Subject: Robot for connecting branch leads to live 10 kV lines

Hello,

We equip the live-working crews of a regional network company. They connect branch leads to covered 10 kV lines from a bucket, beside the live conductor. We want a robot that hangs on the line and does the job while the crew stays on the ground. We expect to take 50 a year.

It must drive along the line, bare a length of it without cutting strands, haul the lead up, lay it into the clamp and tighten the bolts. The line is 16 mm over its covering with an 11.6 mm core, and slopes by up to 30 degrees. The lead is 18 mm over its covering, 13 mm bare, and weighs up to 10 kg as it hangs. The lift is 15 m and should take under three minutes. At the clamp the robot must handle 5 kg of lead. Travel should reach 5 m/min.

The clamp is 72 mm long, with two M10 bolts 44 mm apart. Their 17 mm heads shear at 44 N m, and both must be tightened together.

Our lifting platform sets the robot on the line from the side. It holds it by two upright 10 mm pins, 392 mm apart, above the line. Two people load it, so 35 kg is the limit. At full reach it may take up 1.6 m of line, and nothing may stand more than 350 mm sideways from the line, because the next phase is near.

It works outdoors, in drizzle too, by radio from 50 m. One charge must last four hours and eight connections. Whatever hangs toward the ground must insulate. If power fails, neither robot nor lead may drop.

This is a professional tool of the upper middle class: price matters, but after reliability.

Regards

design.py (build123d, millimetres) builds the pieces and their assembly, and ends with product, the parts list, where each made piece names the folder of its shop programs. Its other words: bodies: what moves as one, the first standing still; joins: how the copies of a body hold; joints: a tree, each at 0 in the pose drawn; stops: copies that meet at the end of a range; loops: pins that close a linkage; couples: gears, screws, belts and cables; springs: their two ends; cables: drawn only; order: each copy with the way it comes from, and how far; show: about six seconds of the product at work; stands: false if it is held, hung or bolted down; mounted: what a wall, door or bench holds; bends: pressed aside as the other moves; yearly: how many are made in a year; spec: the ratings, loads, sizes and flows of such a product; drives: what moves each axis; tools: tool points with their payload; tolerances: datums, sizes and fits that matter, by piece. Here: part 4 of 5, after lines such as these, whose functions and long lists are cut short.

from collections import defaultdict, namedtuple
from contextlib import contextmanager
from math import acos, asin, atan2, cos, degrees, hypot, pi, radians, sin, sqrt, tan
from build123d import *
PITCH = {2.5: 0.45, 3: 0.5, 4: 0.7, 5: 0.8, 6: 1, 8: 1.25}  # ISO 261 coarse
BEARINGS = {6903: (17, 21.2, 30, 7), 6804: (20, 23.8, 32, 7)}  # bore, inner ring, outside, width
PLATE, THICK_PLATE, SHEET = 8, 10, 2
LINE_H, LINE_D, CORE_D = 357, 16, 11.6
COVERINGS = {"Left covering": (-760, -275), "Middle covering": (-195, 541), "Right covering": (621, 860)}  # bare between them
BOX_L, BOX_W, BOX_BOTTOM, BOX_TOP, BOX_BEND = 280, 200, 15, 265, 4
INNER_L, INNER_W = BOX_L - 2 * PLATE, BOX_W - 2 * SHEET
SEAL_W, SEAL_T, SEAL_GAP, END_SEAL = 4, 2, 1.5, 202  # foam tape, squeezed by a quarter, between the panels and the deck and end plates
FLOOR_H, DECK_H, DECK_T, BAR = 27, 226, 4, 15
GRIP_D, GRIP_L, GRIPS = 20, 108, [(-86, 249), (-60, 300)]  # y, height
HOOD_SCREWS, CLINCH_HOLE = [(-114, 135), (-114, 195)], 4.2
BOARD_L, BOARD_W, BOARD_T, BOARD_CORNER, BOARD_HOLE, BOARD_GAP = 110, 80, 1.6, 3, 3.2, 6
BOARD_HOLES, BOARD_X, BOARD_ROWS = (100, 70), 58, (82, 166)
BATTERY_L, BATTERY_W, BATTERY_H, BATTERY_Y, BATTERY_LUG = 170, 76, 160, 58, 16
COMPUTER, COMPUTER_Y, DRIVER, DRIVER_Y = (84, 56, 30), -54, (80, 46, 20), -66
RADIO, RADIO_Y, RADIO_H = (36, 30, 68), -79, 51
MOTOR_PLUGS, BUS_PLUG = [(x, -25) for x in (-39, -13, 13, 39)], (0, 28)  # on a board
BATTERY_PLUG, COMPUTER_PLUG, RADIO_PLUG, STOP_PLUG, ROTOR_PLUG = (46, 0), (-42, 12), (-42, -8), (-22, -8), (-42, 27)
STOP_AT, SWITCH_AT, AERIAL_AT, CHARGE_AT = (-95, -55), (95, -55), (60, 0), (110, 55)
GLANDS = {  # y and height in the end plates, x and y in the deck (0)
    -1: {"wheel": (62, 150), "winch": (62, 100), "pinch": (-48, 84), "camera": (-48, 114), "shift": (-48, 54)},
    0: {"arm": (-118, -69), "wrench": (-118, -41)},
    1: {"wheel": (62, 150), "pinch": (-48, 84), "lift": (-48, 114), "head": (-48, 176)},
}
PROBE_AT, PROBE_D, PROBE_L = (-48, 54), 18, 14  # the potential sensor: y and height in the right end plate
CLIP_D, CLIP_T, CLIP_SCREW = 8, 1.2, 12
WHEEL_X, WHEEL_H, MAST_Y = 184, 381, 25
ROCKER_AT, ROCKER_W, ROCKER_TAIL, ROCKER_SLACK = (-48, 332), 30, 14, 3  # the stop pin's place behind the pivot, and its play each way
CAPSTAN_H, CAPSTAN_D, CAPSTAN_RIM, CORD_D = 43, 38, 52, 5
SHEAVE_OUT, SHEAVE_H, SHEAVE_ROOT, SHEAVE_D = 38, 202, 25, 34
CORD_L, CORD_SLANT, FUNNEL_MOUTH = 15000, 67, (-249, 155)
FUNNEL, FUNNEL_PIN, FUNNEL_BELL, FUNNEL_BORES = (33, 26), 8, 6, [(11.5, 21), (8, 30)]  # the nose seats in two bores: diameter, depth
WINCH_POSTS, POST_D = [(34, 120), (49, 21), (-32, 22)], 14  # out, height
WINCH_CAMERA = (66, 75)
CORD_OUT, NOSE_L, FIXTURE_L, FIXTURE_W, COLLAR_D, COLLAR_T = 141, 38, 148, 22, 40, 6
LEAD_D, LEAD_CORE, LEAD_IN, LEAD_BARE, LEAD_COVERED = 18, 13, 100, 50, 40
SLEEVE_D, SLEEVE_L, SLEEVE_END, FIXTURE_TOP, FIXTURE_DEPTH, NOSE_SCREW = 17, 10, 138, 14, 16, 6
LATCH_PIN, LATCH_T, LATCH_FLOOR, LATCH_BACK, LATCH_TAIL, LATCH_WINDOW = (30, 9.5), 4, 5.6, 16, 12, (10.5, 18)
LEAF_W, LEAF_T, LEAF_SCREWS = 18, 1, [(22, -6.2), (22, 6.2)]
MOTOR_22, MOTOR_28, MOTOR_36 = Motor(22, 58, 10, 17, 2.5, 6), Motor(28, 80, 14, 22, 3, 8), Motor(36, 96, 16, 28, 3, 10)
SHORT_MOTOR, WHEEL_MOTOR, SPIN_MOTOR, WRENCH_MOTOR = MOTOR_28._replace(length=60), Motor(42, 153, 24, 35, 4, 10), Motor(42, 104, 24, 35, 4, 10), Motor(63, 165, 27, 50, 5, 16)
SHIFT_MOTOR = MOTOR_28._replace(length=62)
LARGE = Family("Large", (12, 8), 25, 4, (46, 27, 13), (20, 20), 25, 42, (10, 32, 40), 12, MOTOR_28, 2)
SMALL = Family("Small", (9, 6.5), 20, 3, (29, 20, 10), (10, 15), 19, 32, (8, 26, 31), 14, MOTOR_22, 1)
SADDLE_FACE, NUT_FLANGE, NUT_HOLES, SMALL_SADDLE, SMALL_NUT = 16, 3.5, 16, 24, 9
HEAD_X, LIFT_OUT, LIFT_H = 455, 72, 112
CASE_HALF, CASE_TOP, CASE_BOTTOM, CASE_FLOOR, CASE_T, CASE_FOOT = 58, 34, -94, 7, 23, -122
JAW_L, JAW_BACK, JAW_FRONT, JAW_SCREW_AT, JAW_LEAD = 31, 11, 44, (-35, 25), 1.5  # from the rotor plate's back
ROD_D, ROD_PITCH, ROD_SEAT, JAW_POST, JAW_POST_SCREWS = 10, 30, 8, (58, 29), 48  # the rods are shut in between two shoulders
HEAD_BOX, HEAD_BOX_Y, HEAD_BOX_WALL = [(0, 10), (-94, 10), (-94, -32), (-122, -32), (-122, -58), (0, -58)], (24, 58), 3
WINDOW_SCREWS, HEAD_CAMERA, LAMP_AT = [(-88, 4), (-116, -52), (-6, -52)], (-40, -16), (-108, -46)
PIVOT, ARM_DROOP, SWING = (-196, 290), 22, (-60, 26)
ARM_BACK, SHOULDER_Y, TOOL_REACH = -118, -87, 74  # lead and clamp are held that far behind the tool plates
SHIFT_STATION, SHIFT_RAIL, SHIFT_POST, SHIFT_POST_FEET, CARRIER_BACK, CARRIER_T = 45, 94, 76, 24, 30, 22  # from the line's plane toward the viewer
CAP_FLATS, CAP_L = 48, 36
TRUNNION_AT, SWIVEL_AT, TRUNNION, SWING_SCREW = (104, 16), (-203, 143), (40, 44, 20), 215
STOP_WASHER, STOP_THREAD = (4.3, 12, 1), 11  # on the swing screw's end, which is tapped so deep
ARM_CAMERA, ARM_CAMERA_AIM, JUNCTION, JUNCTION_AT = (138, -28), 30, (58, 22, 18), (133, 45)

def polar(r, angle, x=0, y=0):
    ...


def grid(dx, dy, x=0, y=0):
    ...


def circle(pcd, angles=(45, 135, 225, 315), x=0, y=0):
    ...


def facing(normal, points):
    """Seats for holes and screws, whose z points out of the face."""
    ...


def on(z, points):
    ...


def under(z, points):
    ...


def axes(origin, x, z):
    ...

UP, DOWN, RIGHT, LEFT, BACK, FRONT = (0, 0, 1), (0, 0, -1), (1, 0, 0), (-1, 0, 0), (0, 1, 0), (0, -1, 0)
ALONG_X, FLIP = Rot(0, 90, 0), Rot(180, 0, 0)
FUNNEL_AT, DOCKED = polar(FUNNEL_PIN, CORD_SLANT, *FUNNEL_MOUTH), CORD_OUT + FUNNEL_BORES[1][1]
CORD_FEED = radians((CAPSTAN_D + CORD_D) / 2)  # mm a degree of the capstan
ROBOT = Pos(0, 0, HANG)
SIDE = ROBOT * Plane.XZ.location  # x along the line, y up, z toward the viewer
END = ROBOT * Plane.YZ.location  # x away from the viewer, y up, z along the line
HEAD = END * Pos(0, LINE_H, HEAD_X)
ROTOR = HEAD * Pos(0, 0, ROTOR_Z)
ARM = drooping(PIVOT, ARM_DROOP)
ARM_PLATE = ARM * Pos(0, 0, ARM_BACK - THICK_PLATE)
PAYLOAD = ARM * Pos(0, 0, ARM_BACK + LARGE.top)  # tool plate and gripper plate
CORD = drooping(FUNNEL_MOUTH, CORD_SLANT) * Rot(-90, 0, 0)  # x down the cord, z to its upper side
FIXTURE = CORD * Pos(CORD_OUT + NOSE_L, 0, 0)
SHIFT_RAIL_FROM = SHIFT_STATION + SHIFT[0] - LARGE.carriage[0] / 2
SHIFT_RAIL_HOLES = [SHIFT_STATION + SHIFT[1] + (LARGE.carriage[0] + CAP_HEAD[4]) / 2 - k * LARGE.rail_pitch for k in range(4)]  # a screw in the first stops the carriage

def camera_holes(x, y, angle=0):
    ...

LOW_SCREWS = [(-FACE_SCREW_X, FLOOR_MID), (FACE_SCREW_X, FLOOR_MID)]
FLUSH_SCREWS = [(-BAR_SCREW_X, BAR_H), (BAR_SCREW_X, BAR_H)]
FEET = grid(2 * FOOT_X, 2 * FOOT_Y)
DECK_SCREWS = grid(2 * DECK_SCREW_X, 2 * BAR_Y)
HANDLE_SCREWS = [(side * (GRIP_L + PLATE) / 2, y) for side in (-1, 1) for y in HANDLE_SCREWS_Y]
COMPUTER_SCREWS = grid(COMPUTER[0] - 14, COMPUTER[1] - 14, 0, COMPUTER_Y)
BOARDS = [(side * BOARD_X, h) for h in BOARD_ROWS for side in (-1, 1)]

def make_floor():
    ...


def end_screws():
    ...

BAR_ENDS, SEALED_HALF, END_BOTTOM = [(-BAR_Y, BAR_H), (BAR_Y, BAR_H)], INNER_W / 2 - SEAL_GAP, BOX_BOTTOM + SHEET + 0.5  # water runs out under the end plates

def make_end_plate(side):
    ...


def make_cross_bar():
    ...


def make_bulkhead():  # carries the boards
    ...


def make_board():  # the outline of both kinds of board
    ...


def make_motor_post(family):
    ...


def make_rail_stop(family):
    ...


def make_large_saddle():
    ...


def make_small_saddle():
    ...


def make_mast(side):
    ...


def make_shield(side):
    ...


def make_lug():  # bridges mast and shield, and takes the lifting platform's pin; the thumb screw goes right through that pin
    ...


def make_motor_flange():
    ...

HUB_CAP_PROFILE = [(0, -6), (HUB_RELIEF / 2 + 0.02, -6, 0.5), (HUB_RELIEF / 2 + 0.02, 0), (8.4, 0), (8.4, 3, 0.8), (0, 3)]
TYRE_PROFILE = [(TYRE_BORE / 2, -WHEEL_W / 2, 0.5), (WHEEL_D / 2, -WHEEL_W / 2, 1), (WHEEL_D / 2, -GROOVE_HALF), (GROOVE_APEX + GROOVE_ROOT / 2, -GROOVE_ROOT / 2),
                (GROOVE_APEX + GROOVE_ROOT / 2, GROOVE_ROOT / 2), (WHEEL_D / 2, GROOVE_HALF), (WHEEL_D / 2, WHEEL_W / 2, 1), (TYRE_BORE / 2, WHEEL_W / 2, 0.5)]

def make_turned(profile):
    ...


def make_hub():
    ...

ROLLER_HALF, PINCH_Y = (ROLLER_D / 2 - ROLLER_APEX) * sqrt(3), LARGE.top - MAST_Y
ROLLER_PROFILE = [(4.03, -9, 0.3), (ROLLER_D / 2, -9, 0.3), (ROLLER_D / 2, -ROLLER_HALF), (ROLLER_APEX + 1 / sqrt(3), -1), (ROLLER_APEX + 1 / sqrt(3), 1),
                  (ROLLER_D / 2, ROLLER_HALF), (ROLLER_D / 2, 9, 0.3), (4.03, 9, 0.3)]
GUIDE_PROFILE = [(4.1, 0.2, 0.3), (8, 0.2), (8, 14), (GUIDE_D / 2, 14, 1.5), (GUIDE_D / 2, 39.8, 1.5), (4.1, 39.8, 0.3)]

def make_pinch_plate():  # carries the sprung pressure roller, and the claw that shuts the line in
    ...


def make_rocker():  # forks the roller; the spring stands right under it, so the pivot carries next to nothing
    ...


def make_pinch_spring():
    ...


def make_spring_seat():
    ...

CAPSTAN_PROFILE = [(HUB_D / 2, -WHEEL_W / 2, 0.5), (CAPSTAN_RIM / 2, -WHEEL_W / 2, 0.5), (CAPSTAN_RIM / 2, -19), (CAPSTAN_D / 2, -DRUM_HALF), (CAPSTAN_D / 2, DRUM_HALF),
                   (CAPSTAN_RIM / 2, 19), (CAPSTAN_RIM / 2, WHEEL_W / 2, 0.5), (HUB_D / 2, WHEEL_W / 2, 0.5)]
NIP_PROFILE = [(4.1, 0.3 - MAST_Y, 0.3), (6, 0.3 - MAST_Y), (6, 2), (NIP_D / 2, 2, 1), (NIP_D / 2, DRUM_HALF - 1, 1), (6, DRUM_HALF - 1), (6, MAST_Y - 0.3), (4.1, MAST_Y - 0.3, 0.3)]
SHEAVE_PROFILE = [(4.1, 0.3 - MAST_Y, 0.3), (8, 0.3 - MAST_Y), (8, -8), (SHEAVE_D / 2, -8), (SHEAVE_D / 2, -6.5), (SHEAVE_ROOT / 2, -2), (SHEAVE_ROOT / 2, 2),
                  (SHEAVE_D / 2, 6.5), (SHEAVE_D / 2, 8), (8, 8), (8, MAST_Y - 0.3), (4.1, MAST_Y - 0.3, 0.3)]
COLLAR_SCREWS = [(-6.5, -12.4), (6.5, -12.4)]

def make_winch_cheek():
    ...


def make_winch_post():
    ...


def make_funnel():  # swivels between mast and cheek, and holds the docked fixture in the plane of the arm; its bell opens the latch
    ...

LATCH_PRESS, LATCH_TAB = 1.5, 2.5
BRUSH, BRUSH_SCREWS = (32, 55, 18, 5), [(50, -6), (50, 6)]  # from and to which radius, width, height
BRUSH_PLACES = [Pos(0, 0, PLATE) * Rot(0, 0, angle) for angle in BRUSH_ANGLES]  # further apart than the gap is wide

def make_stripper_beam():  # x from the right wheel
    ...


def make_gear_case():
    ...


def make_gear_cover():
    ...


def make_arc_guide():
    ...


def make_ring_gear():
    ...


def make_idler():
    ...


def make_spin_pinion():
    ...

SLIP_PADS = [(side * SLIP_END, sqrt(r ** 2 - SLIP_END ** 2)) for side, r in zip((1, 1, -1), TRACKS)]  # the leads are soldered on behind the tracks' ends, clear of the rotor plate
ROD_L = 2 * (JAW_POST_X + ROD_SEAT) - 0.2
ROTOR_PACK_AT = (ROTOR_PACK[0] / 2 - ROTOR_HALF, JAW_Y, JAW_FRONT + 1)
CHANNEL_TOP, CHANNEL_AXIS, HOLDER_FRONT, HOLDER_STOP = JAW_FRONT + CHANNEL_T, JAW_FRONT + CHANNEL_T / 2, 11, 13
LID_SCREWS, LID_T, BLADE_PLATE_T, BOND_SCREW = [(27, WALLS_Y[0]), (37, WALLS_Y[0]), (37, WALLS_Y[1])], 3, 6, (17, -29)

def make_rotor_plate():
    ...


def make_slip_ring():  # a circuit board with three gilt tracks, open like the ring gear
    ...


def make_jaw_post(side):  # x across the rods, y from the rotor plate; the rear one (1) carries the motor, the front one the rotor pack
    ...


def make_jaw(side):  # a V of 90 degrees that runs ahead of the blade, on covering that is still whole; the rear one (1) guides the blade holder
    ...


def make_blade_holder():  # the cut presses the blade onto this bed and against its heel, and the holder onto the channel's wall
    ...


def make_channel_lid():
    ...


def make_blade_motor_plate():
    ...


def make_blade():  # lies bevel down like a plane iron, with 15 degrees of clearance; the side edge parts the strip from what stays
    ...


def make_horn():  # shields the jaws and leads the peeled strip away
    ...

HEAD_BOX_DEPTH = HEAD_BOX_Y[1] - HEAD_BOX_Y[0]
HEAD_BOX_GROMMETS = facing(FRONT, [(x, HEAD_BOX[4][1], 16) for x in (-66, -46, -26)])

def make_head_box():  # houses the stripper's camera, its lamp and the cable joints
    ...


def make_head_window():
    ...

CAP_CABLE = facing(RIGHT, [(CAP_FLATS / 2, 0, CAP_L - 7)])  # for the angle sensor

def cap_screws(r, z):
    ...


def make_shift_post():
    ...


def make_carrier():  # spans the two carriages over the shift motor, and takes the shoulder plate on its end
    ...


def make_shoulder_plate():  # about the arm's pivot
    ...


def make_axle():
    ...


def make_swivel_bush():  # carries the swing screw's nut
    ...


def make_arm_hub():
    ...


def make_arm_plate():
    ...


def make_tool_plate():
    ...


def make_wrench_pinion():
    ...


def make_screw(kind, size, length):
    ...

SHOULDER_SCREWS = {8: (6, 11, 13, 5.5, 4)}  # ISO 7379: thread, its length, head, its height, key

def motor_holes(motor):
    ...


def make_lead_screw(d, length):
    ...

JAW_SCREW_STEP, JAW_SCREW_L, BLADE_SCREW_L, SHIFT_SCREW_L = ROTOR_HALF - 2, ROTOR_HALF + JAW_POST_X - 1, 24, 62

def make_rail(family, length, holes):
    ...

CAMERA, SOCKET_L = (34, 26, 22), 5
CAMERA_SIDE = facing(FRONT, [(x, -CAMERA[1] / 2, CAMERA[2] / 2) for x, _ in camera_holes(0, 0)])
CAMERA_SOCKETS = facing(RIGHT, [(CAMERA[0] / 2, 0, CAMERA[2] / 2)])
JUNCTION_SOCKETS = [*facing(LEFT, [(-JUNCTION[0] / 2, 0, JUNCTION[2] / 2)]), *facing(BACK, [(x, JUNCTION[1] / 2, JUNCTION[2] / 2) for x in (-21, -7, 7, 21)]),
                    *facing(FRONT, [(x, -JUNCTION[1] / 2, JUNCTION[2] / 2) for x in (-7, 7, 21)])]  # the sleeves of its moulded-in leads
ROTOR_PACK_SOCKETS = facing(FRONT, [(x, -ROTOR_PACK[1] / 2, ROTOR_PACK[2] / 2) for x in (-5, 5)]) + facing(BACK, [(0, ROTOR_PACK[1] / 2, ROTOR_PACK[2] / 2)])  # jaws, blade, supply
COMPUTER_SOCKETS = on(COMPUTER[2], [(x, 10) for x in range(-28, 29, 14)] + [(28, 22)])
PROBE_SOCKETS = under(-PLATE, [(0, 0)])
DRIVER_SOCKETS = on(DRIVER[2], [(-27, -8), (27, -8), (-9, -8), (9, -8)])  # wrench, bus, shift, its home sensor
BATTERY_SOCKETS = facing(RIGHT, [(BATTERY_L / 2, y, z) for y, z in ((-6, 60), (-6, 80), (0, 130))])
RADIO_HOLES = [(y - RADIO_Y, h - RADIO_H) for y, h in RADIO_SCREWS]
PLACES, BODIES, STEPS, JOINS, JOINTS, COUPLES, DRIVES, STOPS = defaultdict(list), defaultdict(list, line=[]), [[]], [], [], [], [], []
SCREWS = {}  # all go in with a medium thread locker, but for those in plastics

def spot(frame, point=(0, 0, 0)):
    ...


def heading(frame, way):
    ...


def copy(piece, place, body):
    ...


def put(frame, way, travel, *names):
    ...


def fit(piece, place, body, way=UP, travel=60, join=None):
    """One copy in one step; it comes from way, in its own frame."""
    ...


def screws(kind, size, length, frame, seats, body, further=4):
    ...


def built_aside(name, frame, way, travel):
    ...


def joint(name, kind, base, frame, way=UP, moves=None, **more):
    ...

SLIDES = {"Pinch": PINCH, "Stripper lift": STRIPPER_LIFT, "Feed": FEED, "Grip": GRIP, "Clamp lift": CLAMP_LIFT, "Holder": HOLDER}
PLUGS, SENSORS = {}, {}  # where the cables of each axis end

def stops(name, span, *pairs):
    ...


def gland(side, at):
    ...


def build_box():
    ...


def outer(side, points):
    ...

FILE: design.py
def close_box():
    deck, top = ROBOT * Pos(0, 0, DECK_H), ROBOT * Pos(0, 0, DECK_H + DECK_T)
    with built_aside("deck", ROBOT, UP, 60):
        lid = fit("Deck", deck, "frame")
        for at in GLANDS[0].values():
            fit("Cable gland", gland(0, at), "frame")
            fit("Gland nut", deck * Pos(*at, 0) * FLIP, "frame")
        fit("Computer", COMPUTER_PLACE, "frame")
        screws("Button", 4, 10, deck, on(DECK_T, COMPUTER_SCREWS), "frame")
        with built_aside("handles", ROBOT, UP, 20):
            for z in (-GRIP_L / 2 - PLATE, None, GRIP_L / 2):
                if z:
                    fit("Handle post", END * Pos(0, 0, z), "frame")
                else:
                    put(END, UP, 20, *[copy("Grip", END * Pos(*at, -GRIP_L / 2), "frame") for at in GRIPS])
            screws("Button", 6, 20, END, on(GRIP_L / 2 + PLATE, GRIPS) + under(-GRIP_L / 2 - PLATE, GRIPS), "frame")
        screws("Cap", 4, 14, deck, under(0, HANDLE_SCREWS), "frame")
        for piece, at, d in (("Stop button", STOP_AT, 22), ("Main switch", SWITCH_AT, 22), ("Charging socket", CHARGE_AT, 16), ("Aerial", AERIAL_AT, 6)):
            fit(piece, top * Pos(*at, 0), "frame")
            fit(f"Panel nut M{d}", deck * Pos(*at, 0) * FLIP, "frame")
    screws("Button", 4, 12, deck, on(DECK_T, DECK_SCREWS), "frame")
    for face in (SIDE * Pos(0, 0, SEALED_HALF), SIDE * Pos(0, 0, -SEALED_HALF) * Rot(0, 180, 0)):
        fit("Deck seal", face * Pos(0, DECK_H + DECK_T / 2), "frame", UP, 10, (lid, "glue"))
        for side in (-1, 1):
            strip_at = face * Pos(side * (BOX_L - PLATE) / 2, DECK_H - END_SEAL / 2) * Rot(0, 0, 90)
            fit("End seal", strip_at, "frame", UP, 10, ("Left end plate-1" if strip_at.position.X < 0 else "Right end plate-1", "glue"))
    put(ROBOT, DOWN, 12, *[copy("Standoff M4", ROBOT * place, "frame") for place in under(FLOOR_H, FEET)])
    with built_aside("shell", ROBOT, FRONT, 200):
        fit("Shell", ROBOT, "frame")
        with built_aside("hood", ROBOT, FRONT, 60):
            hood = fit("Hood", ROBOT, "frame")
            for place in facing(FRONT, [(x, -BOX_W / 2 - SHEET, h) for x, h in HOOD_SCREWS]):
                fit("Clinch nut", ROBOT * place, "frame", UP, 5, (hood, "press"))
        screws("Button", 3, 6, ROBOT, facing(BACK, [(x, -INNER_W / 2, h) for x, h in HOOD_SCREWS]), "frame")
    screws("Button", 4, 10, SIDE, on(BOX_W / 2, LOW_SCREWS), "frame")
    screws("Sunk", 3, 10, SIDE, on(BOX_W / 2, FLUSH_SCREWS), "frame")
    fit("Back panel", SIDE * Pos(0, 0, -BOX_W / 2), "frame", DOWN)
    screws("Button", 4, 10, SIDE, under(-BOX_W / 2, LOW_SCREWS), "frame")
    screws("Button", 3, 8, SIDE, under(-BOX_W / 2, FLUSH_SCREWS), "frame")
    put(ROBOT, DOWN, 20, *[copy("Foot", ROBOT * place, "frame") for place in under(BOX_BOTTOM, FEET)])
    screws("Cap", 4, 14, ROBOT, under(BOX_BOTTOM - 6, FEET), "frame")


def hang_on_line():
    body, collar = "fixture", FIXTURE * axes((FIXTURE_L, 0, 0), BACK, RIGHT)
    with built_aside("pulling fixture", FIXTURE, RIGHT, 60):
        block = fit("Fixture body", FIXTURE, body)
        fit("Fixture nose", CORD * Pos(CORD_OUT, 0, 0) * ALONG_X, body, DOWN, 20, (block, "press"))
        fit("Set screw", FIXTURE * facing(FRONT, [(NOSE_SCREW, -FIXTURE_W / 2, 0)])[0], body, UP, 10)
        ring = fit("Fixture collar", collar, body)
        screws("Cap", 3, 12, collar, on(COLLAR_T, COLLAR_SCREWS), body)
        with built_aside("branch lead", FIXTURE, RIGHT, LEAD_IN + 20):
            put(FIXTURE, UP, 40, *(lead := [copy(piece, FIXTURE * ALONG_X, body) for piece in ("Lead", "Lead covering")]))
            fit("Stop sleeve", FIXTURE * ALONG_X * Pos(0, 0, SLEEVE_END), body, DOWN, LEAD_IN, (lead[0], "crimp"))
        latch, pin = copy("Fixture latch", FIXTURE * Rot(90, 0, 0), "latch"), FIXTURE * Pos(LATCH_PIN[0], 0, LATCH_PIN[1])
        STEPS[-1].append({"put": [latch], "path": [list(Vector(heading(FIXTURE, way)) * far) for way, far in ((UP, 3), (LEFT, COLLAR_T + 1), (UP, 30))]})
        fit("Dowel 3x20", pin * Pos(0, 10, 0) * Rot(90, 0, 0), body, UP, 30, (block, "press"))
        leaf = fit("Fixture leaf", FIXTURE, body)
        screws("Button", 3, 6, FIXTURE, on(FIXTURE_TOP + LEAF_T, LEAF_SCREWS), body)
    lift = round(degrees((LATCH_WINDOW[1] - LATCH_WINDOW[0] - LATCH_TAB) / (FIXTURE_L + COLLAR_T - 1 - LATCH_PIN[0])), 1)
    joint("latch", "hinge", body, pin, FRONT, range=[0, lift])
    stops("latch", [0], (latch, ring))
    made["bends"] = [[leaf, latch]]
    # The line is not threaded in: with pinch rollers and stripper lowered, the platform sets the robot on it from the side
    put(END, UP, 1700, *[copy(piece, END * Pos(0, LINE_H, 0), "line") for piece in ("Conductor", *COVERINGS)])
    joint("travel", "slide", "line", END * Pos(0, LINE_H, 0), moves="frame", range=[0, 240], lifts_off=True)  # it runs the whole span, and lifts off only with its claws lowered
    COUPLES.append({"follows": "left wheel", "drive": "travel", "friction": True, "between": [made["tyre", -1], "Middle covering-1"]})
    COUPLES.append({"follows": "right wheel", "drive": "travel", "friction": True, "between": [made["tyre", 1], "Middle covering-1"]})
    joint("fixture", "slide", "dock", CORD, RIGHT, range=[-DOCKED, CORD_L - CORD_OUT], comes_out=True)  # it hangs on the cord, which the lead keeps taut along the funnel's axis
    COUPLES.append({"follows": "fixture", "drive": "winch", "ratio": -CORD_FEED, "cable": True})


END_PLATE = {-1: END * Pos(0, 0, -BOX_L / 2), 1: END * Pos(0, 0, INNER_L / 2)}
SHOULDER, ARM_HUB = SIDE * Pos(*PIVOT, -SHOULDER_Y), ARM * Pos(0, 0, ARM_BACK + 6) * FLIP
HEAD_BOX_PLACE = SIDE * Pos(HEAD_X, LINE_H, HEAD_BOX_Y[0])
WINCH_CAMERA_PLACE = SIDE * axes((-WHEEL_X - WINCH_CAMERA[0], WINCH_CAMERA[1] + CAMERA[2] / 2, MAST_Y + THICK_PLATE + CAMERA[1] / 2), RIGHT, FRONT)  # looks down at the fixture and the gripper
RADIO_PLACE, COMPUTER_PLACE = END_PLATE[-1] * Pos(RADIO_Y, RADIO_H, 0) * Rot(0, 180, 0), ROBOT * Pos(0, COMPUTER_Y, DECK_H) * FLIP
DRIVER_PLACE, BATTERY_PLACE = ROBOT * Pos(0, DRIVER_Y, FLOOR_H + PLATE), ROBOT * Pos(0, BATTERY_Y, FLOOR_H + PLATE)
ARM_CAMERA_PLACE = PAYLOAD * Pos(*ARM_CAMERA, PLATE + CAMERA[1] / 2) * Rot(0, 0, ARM_CAMERA_AIM) * axes((-CAMERA[2] / 2, 0, 0), BACK, RIGHT)  # looks along the arm, at clamp and gripper
JUNCTION_PLACE = ARM_PLATE * Pos(*JUNCTION_AT, THICK_PLATE)
HEAD_CAMERA_PLACE = HEAD_BOX_PLACE * Pos(*HEAD_CAMERA, HEAD_BOX_DEPTH - HEAD_BOX_WALL) * Rot(0, 180, 0)
ROTOR_PACK_PLACE, SLIP_RING_PLACE = ROTOR * Pos(*ROTOR_PACK_AT), ROTOR * Rot(0, 180, 0)
BOARD_PLACES = [SIDE * Pos(x, h, BOARD_GAP) * Rot(0, 0, 180 * (h == BOARD_ROWS[0])) for x, h in BOARDS]

made = {}
build_box()
close_box()
hang_on_line()


# ---------------------------------------------------------------- cables
# Supply: the battery gives 24 V, 30 A through the main switch and a 30 A fuse to the power board, which gives
#   12 V, 2 A for the computer (and through it the three cameras and the potential sensor) and the radio,
#   24 V, 3 A for the drive boards' logic, from which each makes 5 V for its encoders, and
#   24 V, 20 A for the motors and brakes, behind a 30 A contactor and a fuse for each branch: 10 A a drive board, 15 A the wrench driver, 2 A the rotor.
# Stop: the stop button and the radio's watchdog contact lie in series with the contactor's coil. Either cuts all drives, the rotor's too,
#   and drops the brakes; computer and radio stay on.
# Each channel of a drive board has a 6 A bridge with current read-back and a limit that is set to its motor, a brake output, an encoder input and
#   a home input, on one plug; self-resetting fuses guard its 24 V and 5 V pins:
#   lower left: left wheel and brake, winch and brake, left pinch, holder (by the arm cable)
#   upper left: swing and its angle sensor, feed, grip, clamp lift (all by the arm cable and the junction box)
#   lower right: right wheel and brake, right pinch, stripper lift, spin with park sensor and status lamp (by the head cable)
# The wrench driver's two channels run the wrench, by a cable of its own, and the shift. Jaws and blade turn with the rotor and run from the
#   rotor pack, which takes its 24 V from the slip ring and its orders by radio.
# CAN links the computer, the radio, the potential sensor and all drivers. Contacts are pushed into their housings after a cable has passed its gland.
# Bond: the blade touches the core first; a braid, the slip ring's third track and the head cable's screen bond it to the frame. Braids bond the brass
#   pinch rollers too. The potential sensor watches the frame's potential, which steps up to the line's at that touch.

CABLES = []
SHEATH, BLUE_SHEATH, RED_SHEATH = "black rubber", "#2448c0 plastic", "red plastic"
PLUG_H, BREAKOUT = 9, 16


def port(body, frame, x=0, y=0, z=0):
    """A point where a cable leaves, enters or passes along the frame's z."""
    return [[body, spot(frame, (x, y, z)), heading(frame, UP)]]


def via(body, frame, *points):
    return [[body, spot(frame, point), None] for point in points]


def cable(d, *stretches, finish=SHEATH):
    through = [list(point) for stretch in stretches for point in stretch]
    points = [Vector(point[1]) for point in through]
    for k, point in enumerate(through):
        run = sum(((b - a).normalized() for a, b in zip(points[max(k - 1, 0):k + 1], points[max(k, 1):k + 2])), Vector())
        way = Vector(point[2]) if point[2] else run.normalized()
        backward = k == len(through) - 1 or k > 0 and way.dot(run) < 0
        point[2] = [round(v, 4) for v in way * (-1 if backward and point[2] else 1)]
    CABLES.append({"d": d, "finish": finish, "through": through})


def on_board(k, plug, x=0):
    return port("frame", BOARD_PLACES[k], plug[0] + x, plug[1], BOARD_T + PLUG_H)


def on_unit(body, place, socket):
    return port(body, place * socket, z=SOCKET_L)


def under_deck(at, depth, x=0):
    return port("frame", ROBOT * Pos(*at, DECK_H + DECK_T - depth) * FLIP, x)


def in_gland(side, name):
    place = gland(side, GLANDS[side][name])
    return port("frame", place, z=-PLATE) + port("frame", place, z=25)


def breakout(side, name):
    """Where a cable of many cores parts into its leads, inside the box."""
    return port("frame", gland(side, GLANDS[side][name]) * FLIP, z=PLATE + BREAKOUT)


def trunk(side, name):
    return port("frame", gland(side, GLANDS[side][name]), z=-PLATE - BREAKOUT) + in_gland(side, name)


def in_clip(body, k):
    place = PLACES["Cable clip"][k] * Pos(0, 0, CLIP_D / 2 + CLIP_T) * Rot(90, 0, 0)
    return port(body, place)


def in_grommet(k, depth=HEAD_BOX_WALL / 2):
    return port("stripper lift", HEAD_BOX_PLACE * HEAD_BOX_GROMMETS[k], z=-depth)


def junction(k):
    return port("swing", JUNCTION_PLACE * JUNCTION_SOCKETS[k], z=SOCKET_L - 2)


def plug(name):
    return port(*PLUGS[name])


def sensor(name):
    return port(*SENSORS[name])


def round_pulley(x, h, r, start, end, y0=0, y1=0, body="frame"):
    """The cord's turns about an axis across the line, from one angle to another."""
    steps, way = max(1, round(abs(end - start) / 60)), 90 if end > start else -90
    turns = [(start + (end - start) * k / steps, y0 + (y1 - y0) * k / steps) for k in range(steps + 1)]
    return [[body, spot(SIDE, (*polar(r, angle, x, h), -y)), heading(SIDE, (*polar(1, angle + way), 0))] for angle, y in turns]


def box_way(*points):
    return via("frame", ROBOT, *points)


def arm_way(*points):
    return via("swing", ARM, *points)


def head_way(*points):
    return via("stripper lift", ROBOT, *points)


def rotor_way(*points):
    return via("spin", HEAD, *points)


def battery(k):
    return on_unit("frame", BATTERY_PLACE, BATTERY_SOCKETS[k])


def computer(k):
    return on_unit("frame", COMPUTER_PLACE, COMPUTER_SOCKETS[k])


def driver(k):
    return on_unit("frame", DRIVER_PLACE, DRIVER_SOCKETS[k])


def camera(body, place):
    return on_unit(body, place, CAMERA_SOCKETS[0])


LOWER_LEFT, LOWER_RIGHT, UPPER_LEFT, POWER = range(4)
TAIL_POST, TAIL_LEAVES = (-WHEEL_X - WINCH_POSTS[1][0], WINCH_POSTS[1][1]), 127
HEAD_JOINT = port("stripper lift", HEAD_BOX_PLACE * HEAD_BOX_GROMMETS[2] * FLIP, z=12)

# The insulating cord: fixture, funnel, sheave, nearly four turns on the capstan, under the nip roller, and the tail that hangs free
cable(CORD_D, port("fixture", FIXTURE * Pos(FIXTURE_L - LEAD_IN - 6, 0, 0) * Rot(0, -90, 0)), port("fixture", CORD * Pos(CORD_OUT, 0, 0) * ALONG_X), port("dock", CORD * ALONG_X),
      port("dock", CORD * ALONG_X, z=-FUNNEL[0]), round_pulley(-WHEEL_X - SHEAVE_OUT, SHEAVE_H, (SHEAVE_ROOT + CORD_D) / 2 + 0.5, 180, 0),
      round_pulley(-WHEEL_X, CAPSTAN_H, (CAPSTAN_D + CORD_D) / 2 + 0.2, 180, 4 * 360 + TAIL_LEAVES, 10, -10, "winch"),
      round_pulley(*TAIL_POST, (POST_D + CORD_D) / 2 + 0.2, TAIL_LEAVES, 180, -10, -10), port("frame", Pos(TAIL_POST[0] - (POST_D + CORD_D) / 2, -10, 0)), finish="#a8303c plastic")

# Supply and control, in the box
cable(4.5, battery(0), box_way((117, 31, 98), (125, -9, 112), (108, -51, 150)), under_deck(SWITCH_AT, 48, 4), finish=RED_SHEATH)
cable(4.5, under_deck(SWITCH_AT, 48, -4), box_way((94, -46, 168)), on_board(POWER, BATTERY_PLUG, -3), finish=RED_SHEATH)
cable(4.5, battery(1), box_way((117, 32, 119), (128, -13, 133), (117, -33, 155)), on_board(POWER, BATTERY_PLUG, 3))
cable(4, battery(2), box_way((107, 54, 177)), under_deck(CHARGE_AT, 16))
cable(6, on_board(POWER, MOTOR_PLUGS[0]), box_way((4, -47, 149), (-45, -47, 181)), on_board(UPPER_LEFT, BUS_PLUG))
cable(6, on_board(POWER, MOTOR_PLUGS[1]), box_way((29, -50, 124), (-44, -47, 69)), on_board(LOWER_LEFT, BUS_PLUG))
cable(6, on_board(POWER, MOTOR_PLUGS[2]), box_way((62, -52, 121), (57, -48, 74)), on_board(LOWER_RIGHT, BUS_PLUG))
cable(6, on_board(POWER, MOTOR_PLUGS[3]), box_way((82, -58, 129), (38, -74, 95)), driver(1))
cable(4, on_board(POWER, COMPUTER_PLUG), box_way((15, -49, 175)), computer(3))
cable(4, on_board(POWER, RADIO_PLUG), box_way((0, -62, 138), (-89, -74, 71)), port("frame", RADIO_PLACE * Pos(0, 9, 0) * FLIP))
cable(3.5, on_board(POWER, STOP_PLUG), box_way((12, -72, 159), (-75, -65, 162)), under_deck(STOP_AT, 44), finish=RED_SHEATH)
cable(2.5, computer(2), box_way((13, -61, 174), (57, -34, 193), (62, -9, 208)), under_deck(AERIAL_AT, 14))
cable(3.5, computer(5), box_way((38, -82, 160), (84, -84, 96), (104, -60, 60)), on_unit("frame", gland(1, PROBE_AT), PROBE_SOCKETS[0]))

# Wheels, pinch rollers, winch and stripper lift
cable(6, on_board(LOWER_LEFT, MOTOR_PLUGS[3]), box_way((-110, -36, 124), (-125, -13, 145), (-109, 45, 149)), in_gland(-1, "wheel"), box_way((-192, 78, 173), (-186, 161, 289)), plug("left wheel"))
cable(6, on_board(LOWER_LEFT, MOTOR_PLUGS[2]), box_way((-96, -40, 100), (-119, -8, 92), (-112, 47, 98)), in_gland(-1, "winch"), box_way((-191, 81, 101), (-187, 172, 94)), plug("winch"))
cable(5, on_board(LOWER_LEFT, MOTOR_PLUGS[1]), box_way((-65, -47, 96)), in_gland(-1, "pinch"), box_way((-179, -41, 82)), plug("left pinch"), finish=BLUE_SHEATH)
cable(5, computer(0), box_way((-45, -60, 150), (-104, -50, 118)), in_gland(-1, "camera"), box_way((-192, -49, 102), (-208, -48, 80)), camera("frame", WINCH_CAMERA_PLACE))
cable(5, driver(2), box_way((-24, -66, 84), (-88, -50, 58)), in_gland(-1, "shift"), box_way((-186, -50, 66), (-180, -60, 98), (-152, -30, 100), (-152, 8, 132), (-155, 12, 170)), plug("shift"))
cable(2.5, sensor("shift"), box_way((-96, -38, 146), (-24, -62, 104)), driver(3))
cable(6, on_board(LOWER_RIGHT, MOTOR_PLUGS[0]), box_way((107, -37, 126), (122, -8, 157), (110, 45, 153)), in_gland(1, "wheel"), box_way((193, 79, 174), (187, 161, 289)), plug("right wheel"))
cable(5, on_board(LOWER_RIGHT, MOTOR_PLUGS[1]), box_way((87, -44, 97)), in_gland(1, "pinch"), box_way((179, -41, 82)), plug("right pinch"))
cable(5, on_board(LOWER_RIGHT, MOTOR_PLUGS[2]), box_way((67, -50, 110)), in_gland(1, "lift"), box_way((221, -44, 105), (245, -42, 57), (252, -34, 44)), plug("stripper lift"))
for side, hand in ((-1, "left"), (1, "right")):
    x = side * WHEEL_X
    cable(2.5, sensor(hand + " pinch"), box_way((x + 10, 62, 138), (x + 10, 46, 114), (x + 13, 20, 112), (x + 30, 6, 92)), plug(hand + " pinch sensor"))
    washer = SIDE * Pos(side * (WHEEL_X + ROCKER_AT[0]), ROCKER_AT[1] - 6, PINCH_Y - 0.8) * Rot(90, 0, 0)
    cable(1.5, port(hand + " pinch", washer), via(hand + " pinch", ROBOT, (side * 136, -16, 318), (side * 142, -8, 294), (side * 150, 8, 270)), box_way((side * 154, 12, 204)),
          port("frame", END_PLATE[side] * outer(side, end_screws())[-1], z=4), finish="tin")
cable(2.5, sensor("stripper lift"), box_way((266, 62, 118), (268, 40, 84), (286, 10, 52)), plug("stripper lift sensor"))

# Stripper head
cable(5, on_board(LOWER_RIGHT, MOTOR_PLUGS[3]), box_way((35, -56, 121), (82, -56, 160)), breakout(1, "head"))
cable(3, computer(4), box_way((45, -63, 170), (91, -48, 174)), breakout(1, "head"))
cable(8, trunk(1, "head"), box_way((194, -46, 199), (191, -42, 258), (221, -40, 282), (252, -40, 256), (248, -40, 163)), head_way((264, -35, 147)), in_clip("stripper lift", 0),
      head_way((348, -30, 150), (398, -30, 184)), in_clip("stripper lift", 1), head_way((424, -40, 269)), in_grommet(2), in_grommet(2, 12))
cable(5, HEAD_JOINT, head_way((411, -29, 327), (392, -36, 315)), in_grommet(0), head_way((381, -47, 284), (365, -45, 283)), plug("spin"))
cable(2.5, HEAD_JOINT, head_way((419, -41, 318)), in_grommet(1), head_way((415, -27, 272), (432, 11, 263), (446, 68, 296), (463, 86, 342)), sensor("spin"))
cable(3, HEAD_JOINT, head_way((391, -52, 325), (385, -48, 333)), camera("stripper lift", HEAD_CAMERA_PLACE))
cable(1.2, HEAD_JOINT, head_way((401, -35, 326), (358, -33, 315)), port("stripper lift", PLACES["Status lamp"][0] * FLIP, 1.27, z=4), finish=RED_SHEATH)
cable(1.2, HEAD_JOINT, head_way((412, -35, 325), (357, -32, 315)), port("stripper lift", PLACES["Status lamp"][0] * FLIP, -1.27, z=4))
cable(3, on_board(POWER, ROTOR_PLUG), box_way((24, -38, 182), (84, -44, 180)), breakout(1, "head"), finish=RED_SHEATH)
for place in BRUSH_PLACES:
    brush = HEAD * Pos(0, 0, CASE_T) * place * Pos(BRUSH[1], 0, BRUSH[3] / 2) * ALONG_X
    around = [(-64, -66, 31), (-52, -68, 34), (-30, -69, 34), (40, -69, 34), (53, -50, 34)] if place is BRUSH_PLACES[1] else [(-65, -56, 31), (-58, -49, 34), (-50, -42, 34)]
    cable(3, HEAD_JOINT, head_way((417, -42, 320)), in_grommet(1), head_way((414, -46, 280), (436, -56, 278)), via("stripper lift", HEAD, (-66, -66, 10), *around), port("stripper lift", brush))
cable(3, port("spin", SLIP_RING_PLACE * Pos(*SLIP_PADS[1]) * FLIP), rotor_way((-26, 36, 58), (-46, 30, 68), (-50, 6, 88)), on_unit("spin", ROTOR_PACK_PLACE, ROTOR_PACK_SOCKETS[2]), finish=RED_SHEATH)
cable(2.5, port("spin", SLIP_RING_PLACE * Pos(*SLIP_PADS[2]) * FLIP), rotor_way((26, 38, 58), (46, 30, 70), (50, 14, 98), (24, -18, 114)), port("blade", ROTOR * Pos(*BOND_SCREW, CHANNEL_TOP + 1.6)), finish="tin")
cable(3.5, on_unit("spin", ROTOR_PACK_PLACE, ROTOR_PACK_SOCKETS[0]), rotor_way((-40, -72, 86), (20, -68, 70), (96, -70, 66)), plug("jaws"))
cable(3.5, on_unit("spin", ROTOR_PACK_PLACE, ROTOR_PACK_SOCKETS[1]), rotor_way((-28, -70, 94), (40, -66, 96), (100, -60, 96)), plug("blade"))

# Lead arm
cable(4, on_board(UPPER_LEFT, MOTOR_PLUGS[0]), box_way((-102, -48, 156)), breakout(0, "arm"))
cable(4, on_board(UPPER_LEFT, MOTOR_PLUGS[1]), box_way((-88, -54, 150)), breakout(0, "arm"))
cable(4, on_board(UPPER_LEFT, MOTOR_PLUGS[2]), box_way((-80, -66, 148)), breakout(0, "arm"))
cable(4, on_board(UPPER_LEFT, MOTOR_PLUGS[3]), box_way((-45, -56, 150), (-104, -72, 166)), breakout(0, "arm"))
cable(4, on_board(LOWER_LEFT, MOTOR_PLUGS[0]), box_way((-30, -56, 125), (-104, -75, 160)), breakout(0, "arm"))
cable(3, computer(1), box_way((-32, -68, 171), (-100, -76, 172)), breakout(0, "arm"))
cable(10, trunk(0, "arm"), box_way((-128, -62, 292), (-166, -54, 304)), arm_way((24, 26, -66), (62, 42, -92)), junction(0))
cable(8, driver(0), box_way((-50, -74, 109), (-112, -44, 168)), in_gland(0, "wrench"), box_way((-128, -44, 296), (-168, -46, 318)), arm_way((8, 44, -72), (52, 32, -104)), in_clip("swing", 4),
      arm_way((103, 91, -114), (112, 149, -137)), via("clamp lift", ARM, (177, 181, -178), (220, 173, -156)), plug("sockets"))  # its loop takes the clamp lift's whole stroke
cable(3.5, junction(1), arm_way((100, 72, -98), (80, 40, -80), (84, 20, -62)), via("clamp lift", ARM, (104, 8, -55)), camera("clamp lift", ARM_CAMERA_PLACE), finish=BLUE_SHEATH)
cable(4, junction(2), arm_way((118, 84, -98), (84, 70, -80), (54, 34, -70), (55, 32, -52)), plug("holder"))
cable(4.5, junction(3), arm_way((153, 116, -82), (137, 131, -83), (124, 130, -97)), plug("swing"))  # its loop follows the motor, which tilts on its trunnion
cable(4, junction(4), arm_way((150, 100, -100), (139, 147, -95)), plug("clamp lift"))
cable(8, junction(5), arm_way((139, 22, -113), (153, 21, -132), (164, 19, -138), (252, 16, -144)), in_clip("swing", 2), in_clip("swing", 3), arm_way((424, 26, -137), (440, 66, -138), (412, 100, -125)),
      via("feed", ARM, (366, 122, -106), (345, 160, -95), (345, 200, -85)), plug("grip"))
cable(4, junction(6), arm_way((148, 20, -112), (153, 15, -127), (162, 12, -139), (200, -22, -138), (213, -20, -122), (214, -19, -100)), plug("feed"), finish=BLUE_SHEATH)
cable(2.5, junction(7), arm_way((140, 14, -102), (116, -4, -104), (70, -6, -107), (53, -6, -119), (56, -2, -146)), port("swing", PLACES["Pivot cap"][0] * CAP_CABLE[0], z=10 - CAP_FLATS / 2))
cable(2.5, sensor("feed"), arm_way((274, 4, -154), (232, 6, -150), (215, 12, -130)), plug("feed sensor"))
cable(2.5, sensor("clamp lift"), arm_way((190, 104, -152), (184, 148, -134)), plug("clamp lift sensor"))
cable(2.5, sensor("grip"), via("feed", ARM, (338, 132, -102), (368, 186, -90), (384, 212, -58)), plug("grip sensor"))

# ---------------------------------------------------------------- pieces

AL, AL_SHEET, GEAR_STEEL, STAINLESS, BRONZE, ACETAL = "aluminium 6061-T6", "aluminium 5052-H32", "alloy steel 42CrMo4", "stainless steel 303", "phosphor bronze", "acetal (POM)"
BLACK, GREY, DARK_GREY = "#1d1f22 anodised aluminium", "#4d5a58 anodised aluminium", "#343b3d anodised aluminium"
SILVER, BLACK_PAINT = "#aab2bb paint", "#1d1f22 paint"
BLACK_PLASTIC, WHITE_PLASTIC = "#26282c plastic", "white plastic"


def own(material, finish, *names, **more):
    return {name: {"folder": name.lower().replace(" ", "_").replace("-", "_"), "material": material, "finish": finish, **more} for name in names}


def bought(name, material, finish, grams=None, threads=(), **more):
    return {"bought": name, "material": material, "finish": finish, **({"grams": grams} if grams else {}), **({"threads": list(threads)} if threads else {}), **more}


def female(seats, d, depth, pitch=None):
    return [{"male": False, "d": d, "pitch": pitch or PITCH[d], "from": spot(place), "to": spot(place, (0, 0, -depth))} for place in seats]


def male(d, z0, z1, pitch=None):
    return [{"male": True, "d": d, "pitch": pitch or PITCH[d], "from": [0, 0, z0], "to": [0, 0, z1]}]


def gear_motor(name, kind, grams):
    rear = female(cap_screws(kind.d / 2, 10 - kind.length), 3, 6) if kind is WRENCH_MOTOR else []
    return bought(name, "steel and zinc", BLACK_PAINT, grams, female(on(0, motor_holes(kind)), kind.screw, 2.2 * kind.screw) + rear)


def screw_length(slide):
    return slide.family.post[0] + slide.room - 1


def slide_drive(slide):
    return SHORT_DRIVE if slide.short else SLIDE_MOTORS[slide.family]


def rail(family, length, holes):
    return bought(RAILS[family], "stainless steel", "blackened steel", round(length * (0.65 if family is LARGE else 0.38)), female(under(0, [(x, 0) for x in holes]), family.screw, family.rail[1]))


SHIFT_RAIL_SIZES = (LARGE, SHIFT_RAIL, [x - SHIFT_RAIL_FROM - SHIFT_RAIL / 2 for x in SHIFT_RAIL_HOLES])
RAILS = {LARGE: "profile rail and carriage miniature 12, long, tapped from below, 3.72 kN", SMALL: "profile rail and carriage miniature 9, standard, tapped from below, 1.86 kN"}
SLIDE_MOTORS = {LARGE: "lead screw gear motor 28 mm, 24 V 0.5 A, 150 rpm, 0.3 N m, Tr8x2, thrust bearing, encoder",
                SMALL: "lead screw gear motor 22 mm, 24 V 0.25 A, 90 rpm, 0.2 N m, Tr6x1, thrust bearing, encoder"}
SHORT_DRIVE = "lead screw gear motor 28 mm, short, 24 V 0.35 A, 100 rpm, 0.3 N m, Tr8x2, thrust bearing, encoder"
SHIFT_DRIVE = SHORT_DRIVE + ", socket at the rear"
JAW_DRIVE = "lead screw gear motor 28 mm, short, 24 V 0.35 A, 60 rpm, 0.45 N m, Tr8x1.5 right-hand and Tr6x1.5 left-hand, thrust bearing, encoder"
WHEEL_DRIVE = "planetary gear motor 42 mm, 24 V 2.8 A, 100:1, 60 rpm, 5 N m, encoder, spring-applied brake"
SPIN_DRIVE = "planetary gear motor 42 mm, 24 V 3 A, 80:1, 70 rpm, 5 N m, encoder"
SWING_DRIVE = "lead screw gear motor 36 mm, 24 V 1.5 A, 300 rpm, 0.6 N m, Tr10x2 with its end tapped M4, thrust bearing, encoder"
WRENCH_DRIVE = "planetary gear motor 63 mm, 24 V 150 W, 250:1, 15 rpm, 75 N m, encoder"
LINE, LEAD, CLAMP_NAME = "covered overhead conductor 10 kV, 70 mm2", "covered branch lead 10 kV, 95 mm2", "parallel groove clamp 50 to 240 mm2, two M10 shear-head bolts"
BRIGHT = ("Sunk screw M3x10", "Button screw M4x12", "Button screw M6x20")

PIECES = {
    **own(AL_SHEET, SILVER, "Shell", "Back panel", "Hood", "Deck"),
    **own(AL, "aluminium", "Handle post", "Hub cap", "Floor", "Bulkhead", "Cross bar"),
    **own(AL, GREY, "Left shield", "Right shield", "Gear case", "Gear cover"),
    **own(AL, BLACK, "Left end plate", "Right end plate", "Grip", "Large motor post", "Small motor post", "Large rail stop", "Small rail stop", "Large saddle", "Small saddle",
          "Left mast", "Right mast", "Lug", "Motor flange", "Pinch plate", "Capstan", "Winch cheek", "Winch post", "Funnel", "Fixture body", "Fixture collar",
          "Spring seat", "Rocker", "Stripper beam", "Rotor plate", "Jaw motor post", "Jaw end post", "Front jaw", "Rear jaw", "Channel lid", "Blade motor plate",
          "Shift post", "Carrier", "Shoulder plate", "Arm hub", "Trunnion", "Tool plate", "Wrench case",
          "Fixed finger", "Moving finger", "Anvil", "Hook hanger", "Hook"),
    **own(AL, DARK_GREY, "Arm plate", "Gripper plate"),
    **own(STAINLESS, "stainless steel", "Hub", "Axle"),
    **own(GEAR_STEEL, "blackened steel", "Ring gear", "Idler", "Spin pinion", "Socket gear", "Wrench pinion", "Blade holder"),
    **own("stainless steel 304", "stainless steel", "Fixture latch"),
    **own("spring steel", "blackened steel", "Pinch spring"),
    **own(BRONZE, "bronze", "Arc guide"),
    **own(BRONZE, "blackened bronze", "Swivel bush"),
    **own("brass C360", "brass", "Pinch roller"),
    **own("tool steel O1", "blackened steel", "Blade"),
    **own("stainless spring steel 301", "stainless steel", "Fixture leaf", flexible=True),
    **own("TPU", WHITE_PLASTIC, "Tyre"),
    **own("PA6", "#e2c21c plastic", "Guide roller"),
    **own(ACETAL, WHITE_PLASTIC, "Fixture nose"),
    **own(ACETAL, BLACK_PLASTIC, "Sheave", "Nip roller"),
    **own("ASA", BLACK_PLASTIC, "Horn", "Head box", "Pivot cap", "Motor cover"),
    **own("acrylic", "clear", "Head window"),
    **own("FR4", "green", "Drive board", "Power board"),
    **own("FR4", "black", "Slip ring"),
    **{name: {"bought": f"{dict(Cap='ISO4762', Sunk='ISO10642', Button='ISO7380')[kind]} M{size}x{length}", "finish": "stainless steel" if name in BRIGHT else "blackened steel"}
       for name, (kind, size, length) in SCREWS.items()},
    **{f"{kind} rail": rail(slide.family, slide.room, slide.rail_holes) for kind, slide in SLIDES.items()},
    "Shift rail": rail(*SHIFT_RAIL_SIZES),
    **{f"{kind} screw": bought(slide_drive(slide), "stainless steel", "blackened steel", round(screw_length(slide) * slide.family.motor.shaft ** 2 / 190),
                               male(slide.family.motor.shaft, 3, screw_length(slide), slide.family.lead)) for kind, slide in SLIDES.items()},
    **{f"{family.name} carriage": bought(RAILS[family], "stainless steel", "blackened steel", grams, female(on(family.carriage[2], grid(*family.holes)), 3, 3.5)) for family, grams in ((LARGE, 54), (SMALL, 16))},
    **{f"Bearing {size} {ring}": {"bought": f"BEARING {size}"} for size in BEARINGS for ring in ("inner", "outer")},
    **{f"Dowel {size}": {"bought": f"ISO2338 {size}"} for size in ("3x16", "3x20", "4x12", "4x16", "5x16", "8x20", "8x30", "8x70")},
    **{f"Bush {bore}x{length}": bought(f"flanged plain bush {bore} x {bore + 2} x {length}, bronze", "bronze", "bronze") for bore, length in ((8, 6), (14, 8), (25, 6))},
    **{f"Shoulder screw {d}x{length}": bought(f"shoulder screw {d} x {length}, M{SHOULDER_SCREWS[d][0]}, ISO 7379, 12.9", "alloy steel", "zinc steel",
                                              threads=male(SHOULDER_SCREWS[d][0], 0, -SHOULDER_SCREWS[d][1])) for d, length in ((8, 30), (8, 40))},
    **{f"Panel nut M{d}": bought(f"panel nut M{d} x 1", "brass", "nickel", threads=female([Pos(0, 0, 4)], d, 4, 1)) for d in (6, 16, 22)},
    **{f"Standoff M{size}": bought(f"hexagon standoff M{size} x {length}, male and female", "brass", "nickel", threads=male(size, 0, -6) + female([Pos(0, 0, length)], size, length - 1.5))
       for size, length in ((3, BOARD_GAP), (4, FLOOR_H - BOX_BOTTOM - SHEET))},
    "Large slide motor": gear_motor(SLIDE_MOTORS[LARGE], MOTOR_28, 180),
    "Short slide motor": gear_motor(SHORT_DRIVE, SHORT_MOTOR, 150),
    "Small slide motor": gear_motor(SLIDE_MOTORS[SMALL], MOTOR_22, 85),
    "Jaw motor": gear_motor(JAW_DRIVE, SHORT_MOTOR, 155),
    "Shift motor": gear_motor(SHIFT_DRIVE, SHIFT_MOTOR, 150),
    "Wheel motor": gear_motor(WHEEL_DRIVE, WHEEL_MOTOR, 820),
    "Spin motor": gear_motor(SPIN_DRIVE, SPIN_MOTOR, 620),
    "Swing motor": gear_motor(SWING_DRIVE, MOTOR_36, 370),
    "Wrench motor": gear_motor(WRENCH_DRIVE, WRENCH_MOTOR, 2300),
    "Wheel motor shaft": bought(WHEEL_DRIVE, "steel C45", "steel", 20),
    "Spin motor shaft": bought(SPIN_DRIVE, "steel C45", "steel", 17),
    "Wrench motor shaft": bought(WRENCH_DRIVE, "steel C45", "steel", 58),
    "Jaw screw": bought(JAW_DRIVE, "stainless steel", "blackened steel", 30, male(8, 3, JAW_SCREW_STEP, JAW_LEAD) + male(6, JAW_SCREW_STEP + 4, JAW_SCREW_L, JAW_LEAD)),
    "Blade screw": bought(SLIDE_MOTORS[SMALL], "stainless steel", "blackened steel", 6, male(6, 3, BLADE_SCREW_L, SMALL.lead)),
    "Shift screw": bought(SHIFT_DRIVE, "stainless steel", "blackened steel", 22, male(8, 3, SHIFT_SCREW_L, LARGE.lead)),
    "Swing screw": bought(SWING_DRIVE, "stainless steel", "chrome", 110, male(10, 3, SWING_SCREW, 2) + female(on(SWING_SCREW, [(0, 0)]), 4, STOP_THREAD)),
    "Large nut": bought("flanged lead screw nut Tr8x2", "brass", "brass", 14, female([Pos(0, 0, NUT_FLANGE)], 8, NUT_FLANGE + 10, 2)),

    "Small nut": bought("sleeve lead screw nut Tr6x1", "bronze", "bronze", 5, female([Pos(0, 0, 2)], 6, 14, 1)),
    "Jaw nut": bought("sleeve lead screw nut Tr8x1.5", "bronze", "bronze", 9, female([Pos(0, 0, 2)], 8, 14, JAW_LEAD)),
    "Left-hand nut": bought("sleeve lead screw nut Tr6x1.5, left hand", "bronze", "bronze", 5, female([Pos(0, 0, 2)], 6, 14, JAW_LEAD)),
    "Jaw rod": bought(f"hardened and ground shaft {ROD_D} h6 x {ROD_L:g}", "stainless steel", "stainless steel", 69),
    "Rod bush": bought("wrapped plain bush 10 x 12 x 30, steel-backed PTFE", "steel", "tin", 8),
    "Trunnion bush": bought("flanged sintered bronze bush 20 x 26 x 20, DIN 1850", "bronze", "bronze", 35),
    "Retaining washer": bought("large washer 6.4 x 25 x 1.5", "stainless steel", "stainless steel", 5),
    "Stop washer": bought("large washer 4.3 x 12 x 1, ISO 7093", "stainless steel", "stainless steel", 0.8),
    "Washer M6": {"bought": "ISO7089 M6"},
    "Brush block": bought("sliding contact block, 3 bowed leaf springs at 4 mm, 3 A, with lead", "plastic", BLACK_PLASTIC, 5),
    **{name: bought(f"self-adhesive closed-cell EPDM foam tape {SEAL_W} x {SEAL_T}", "foam", "black rubber", 0.4, flexible=True) for name in ("Deck seal", "End seal")},
    "Gland nut": bought("gland lock nut M16 x 1.5", "brass", "nickel", threads=female([Pos(0, 0, 4)], 16, 4, 1.5)),
    "Swing nut": bought("flanged lead screw nut Tr10x2", "bronze", "blackened steel", 55, female([Pos(0, 0, 5)], 10, 23, 2) + female(under(0, circle(MOTOR_36.pcd)), 3, 5)),
    "Home sensor": bought("inductive sensor M5 x 0.5, 24 V, IP67", "stainless steel", "stainless steel", 4, male(5, 0, -22, 0.5)),
    "Sensor nut": bought("lock nut M5 x 0.5, 7 across flats", "stainless steel", "stainless steel", threads=female([Pos(0, 0, 2.5)], 5, 2.5, 0.5)),
    "Swing encoder": bought("absolute magnetic angle sensor, 14 bit, 5 V, potted", "plastic", BLACK_PLASTIC, 4),
    "Encoder magnet": {"bought": "MAGNET 6x2.5"},  # magnetised across its diameter
    "Circlip": bought("shaft circlip DIN 471 20 x 1.2, groove 19 x 1.3", "spring steel", "blackened spring steel", 1.3),
    "Thumb screw": bought("ring-head thumb screw M5 x 25", "steel", "blackened steel", threads=male(5, 0, -25)),
    "Set screw": {"bought": "ISO4026 M3x6", "finish": "blackened steel"},
    "Clinch nut": {"bought": "CLINCH M3"},
    "Insert M4": {"bought": "INSERT M4x8"},
    "Tapping screw": {"bought": "TAPPING 2.9x9.5"},
    "Status lamp": {"bought": "LED 5", "finish": "#7dffc0 plastic"},
    "Socket": bought("impact socket 17 mm, 3/8 inch drive, with pin hole", "steel", "chrome", 55),
    "Camera": bought("camera 1080p, 12 V 1.5 W, IP67", "aluminium", BLACK, 45, female(under(0, camera_holes(0, 0)), 3, 8) + female(CAMERA_SIDE, 3, 7)),
    "Junction box": bought("potted cable splitter with moulded-in trunk and 7 leads, IP67", "plastic", BLACK_PLASTIC, 45, female(under(0, camera_holes(0, 0)), 3, 8)),
    "Rotor pack": bought("two-channel radio motor controller 24 V 1 A, current control, potted", "plastic", BLACK_PLASTIC, 20),
    "Potential sensor": bought("capacitive high-voltage sensor 6 to 35 kV, M16 x 1.5, 12 V 0.3 W, CAN, IP67", "plastic", BLACK_PLASTIC, 12, male(16, 0, -PLATE, 1.5)),
    "Radio": bought("radio modem 433 MHz with stub aerial, 12 V 3 W", "aluminium", BLACK, 130, female(under(0, RADIO_HOLES), 4, 8)),
    "Computer": bought("fanless vision computer with wireless LAN and CAN, 12 V 15 W", "aluminium", "aluminium", 260, female(under(0, grid(COMPUTER[0] - 14, COMPUTER[1] - 14)), 4, 8)),
    "Wrench driver": bought("two-channel dc motor driver 24 V 20 A, CAN, current control, encoder and home inputs", "aluminium", BLACK, 130),
    "Battery": bought("lithium battery 24 V 15 Ah, 30 A, with protection and thermistor", "plastic", "#22427a plastic", 2700),
    "Stop button": bought("emergency stop 22 mm, twist to release, 24 V 3 A", "plastic", "red plastic", 45, male(22, 0, -12, 1)),
    "Main switch": bought("battery isolator switch 22 mm, 32 V 30 A", "plastic", BLACK_PLASTIC, 60, male(22, 0, -12, 1)),
    "Charging socket": bought("circular socket 16 mm with cap, 5 A", "zinc", "nickel", 14, male(16, 0, -12, 1)),
    "Aerial": bought("wireless LAN aerial 2.4 GHz on a bulkhead stud", "plastic", BLACK_PLASTIC, 14, male(6, 0, -12, 1)),
    "Cable gland": bought("shielded cable gland M16 x 1.5, 4.5 to 10 mm", "PA6", BLACK_PLASTIC, 9, male(16, 0, -8, 1.5)),
    "Grommet": bought("push-in rubber grommet for a 12 mm hole, 12 x 8, 3 mm panel", "rubber", "black rubber", 1, flexible=True),
    "Cable clip": bought("nylon P-clip 8 mm, 10 wide, M4, black", "PA6", BLACK_PLASTIC, 0.8, flexible=True),
    "Foot": bought("hard rubber foot 20 x 15, 80 Shore A, with steel washer, screw hole M4, 20 kg", "rubber", "black rubber", 5),
    "Conductor": bought(LINE, "aluminium", "aluminium", 380),
    **{name: bought(LINE, "HDPE", BLACK_PLASTIC, round((end - start) / 11)) for name, (start, end) in COVERINGS.items()},
    "Lead": bought(LEAD, "aluminium", "aluminium", 55, prop=True),
    "Lead covering": bought(LEAD, "HDPE", BLACK_PLASTIC, 5, prop=True),
    "Stop sleeve": bought("aluminium crimp stop sleeve 13 x 17 x 10", "aluminium", "aluminium", 2.5, prop=True),
    "Clamp": bought(CLAMP_NAME, "aluminium", "aluminium", 210, prop=True),
    "Clamp bolt": bought(CLAMP_NAME, "steel", "zinc steel", 54, prop=True),
}


def copies(piece, shape):
    return [place * shape for place in PLACES[piece]]


def screw_copies(kind, size, length):
    return copies(f"{kind} screw M{size}x{length}", make_screw(kind, size, length))


def slide_rail(slide):
    return make_rail(slide.family, slide.room, slide.rail_holes)


def spindle(slide):
    return make_lead_screw(slide.family.motor.shaft, screw_length(slide))


if __name__ == "__main__":
    assembly = Compound(children=[
        *copies("Floor", make_floor()),  # Floor
        *copies("Bulkhead", make_bulkhead()),  # Bulkhead
        *copies("Drive board", make_board()),  # Drive board
        *copies("Power board", make_board()),  # Power board
        *copies("Left end plate", make_end_plate(-1)),  # Left end plate
        *copies("Right end plate", make_end_plate(1)),  # Right end plate
        *copies("Cross bar", make_cross_bar()),  # Cross bar
        *copies("Left mast", make_mast(-1)),  # Left mast
        *copies("Large motor post", make_motor_post(LARGE)),  # Large motor post
        *copies("Large saddle", make_large_saddle()),  # Large saddle
        *copies("Large rail stop", make_rail_stop(LARGE)),  # Large rail stop
        *copies("Pinch plate", make_pinch_plate()),  # Pinch plate
        *copies("Rocker", make_rocker()),  # Rocker
        *copies("Spring seat", make_spring_seat()),  # Spring seat
        *copies("Pinch spring", make_pinch_spring()),  # Pinch spring
        *copies("Pinch roller", make_turned(ROLLER_PROFILE)),  # Pinch roller
        *copies("Motor flange", make_motor_flange()),  # Motor flange
        *copies("Hub", make_hub()),  # Hub
        *copies("Tyre", make_turned(TYRE_PROFILE)),  # Tyre
        *copies("Hub cap", make_turned(HUB_CAP_PROFILE)),  # Hub cap
        *copies("Lug", make_lug()),  # Lug
        *copies("Left shield", make_shield(-1)),  # Left shield
        *copies("Guide roller", make_turned(GUIDE_PROFILE)),  # Guide roller
        *copies("Capstan", make_turned(CAPSTAN_PROFILE)),  # Capstan
        *copies("Sheave", make_turned(SHEAVE_PROFILE)),  # Sheave
        *copies("Nip roller", make_turned(NIP_PROFILE)),  # Nip roller
        *copies("Winch post", make_winch_post()),  # Winch post
        *copies("Funnel", make_funnel()),  # Funnel
        *copies("Winch cheek", make_winch_cheek()),  # Winch cheek
        *copies("Right mast", make_mast(1)),  # Right mast
        *copies("Right shield", make_shield(1)),  # Right shield
        *copies("Stripper beam", make_stripper_beam()),  # Stripper beam
        *copies("Gear case", make_gear_case()),  # Gear case
        *copies("Arc guide", make_arc_guide()),  # Arc guide
        *copies("Ring gear", make_ring_gear()),  # Ring gear
        *copies("Spin pinion", make_spin_pinion()),  # Spin pinion
        *copies("Idler", make_idler()),  # Idler
        *copies("Gear cover", make_gear_cover()),  # Gear cover
        *copies("Head box", make_head_box()),  # Head box
        *copies("Head window", make_head_window()),  # Head window
        *copies("Rotor plate", make_rotor_plate()),  # Rotor plate
        *copies("Slip ring", make_slip_ring()),  # Slip ring
        *copies("Jaw motor post", make_jaw_post(1)),  # Jaw motor post
        *copies("Jaw end post", make_jaw_post(-1)),  # Jaw end post
        *copies("Small motor post", make_motor_post(SMALL)),  # Small motor post
        *copies("Small saddle", make_small_saddle()),  # Small saddle
        *copies("Small rail stop", make_rail_stop(SMALL)),  # Small rail stop
        *copies("Front jaw", make_jaw(-1)),  # Front jaw
        *copies("Rear jaw", make_jaw(1)),  # Rear jaw
        *copies("Blade holder", make_blade_holder()),  # Blade holder
        *copies("Blade", make_blade()),  # Blade
        *copies("Channel lid", make_channel_lid()),  # Channel lid
        *copies("Blade motor plate", make_blade_motor_plate()),  # Blade motor plate
        *copies("Horn", make_horn()),  # Horn
        *copies("Shift post", make_shift_post()),  # Shift post
        *copies("Carrier", make_carrier()),  # Carrier
        *copies("Shoulder plate", make_shoulder_plate()),  # Shoulder plate
        *copies("Axle", make_axle()),  # Axle
        *copies("Swivel bush", make_swivel_bush()),  # Swivel bush
        *copies("Arm plate", make_arm_plate()),  # Arm plate
        *copies("Arm hub", make_arm_hub()),  # Arm hub
        *copies("Tool plate", make_tool_plate()),  # Tool plate
        *copies("Wrench pinion", make_wrench_pinion()),  # Wrench pinion
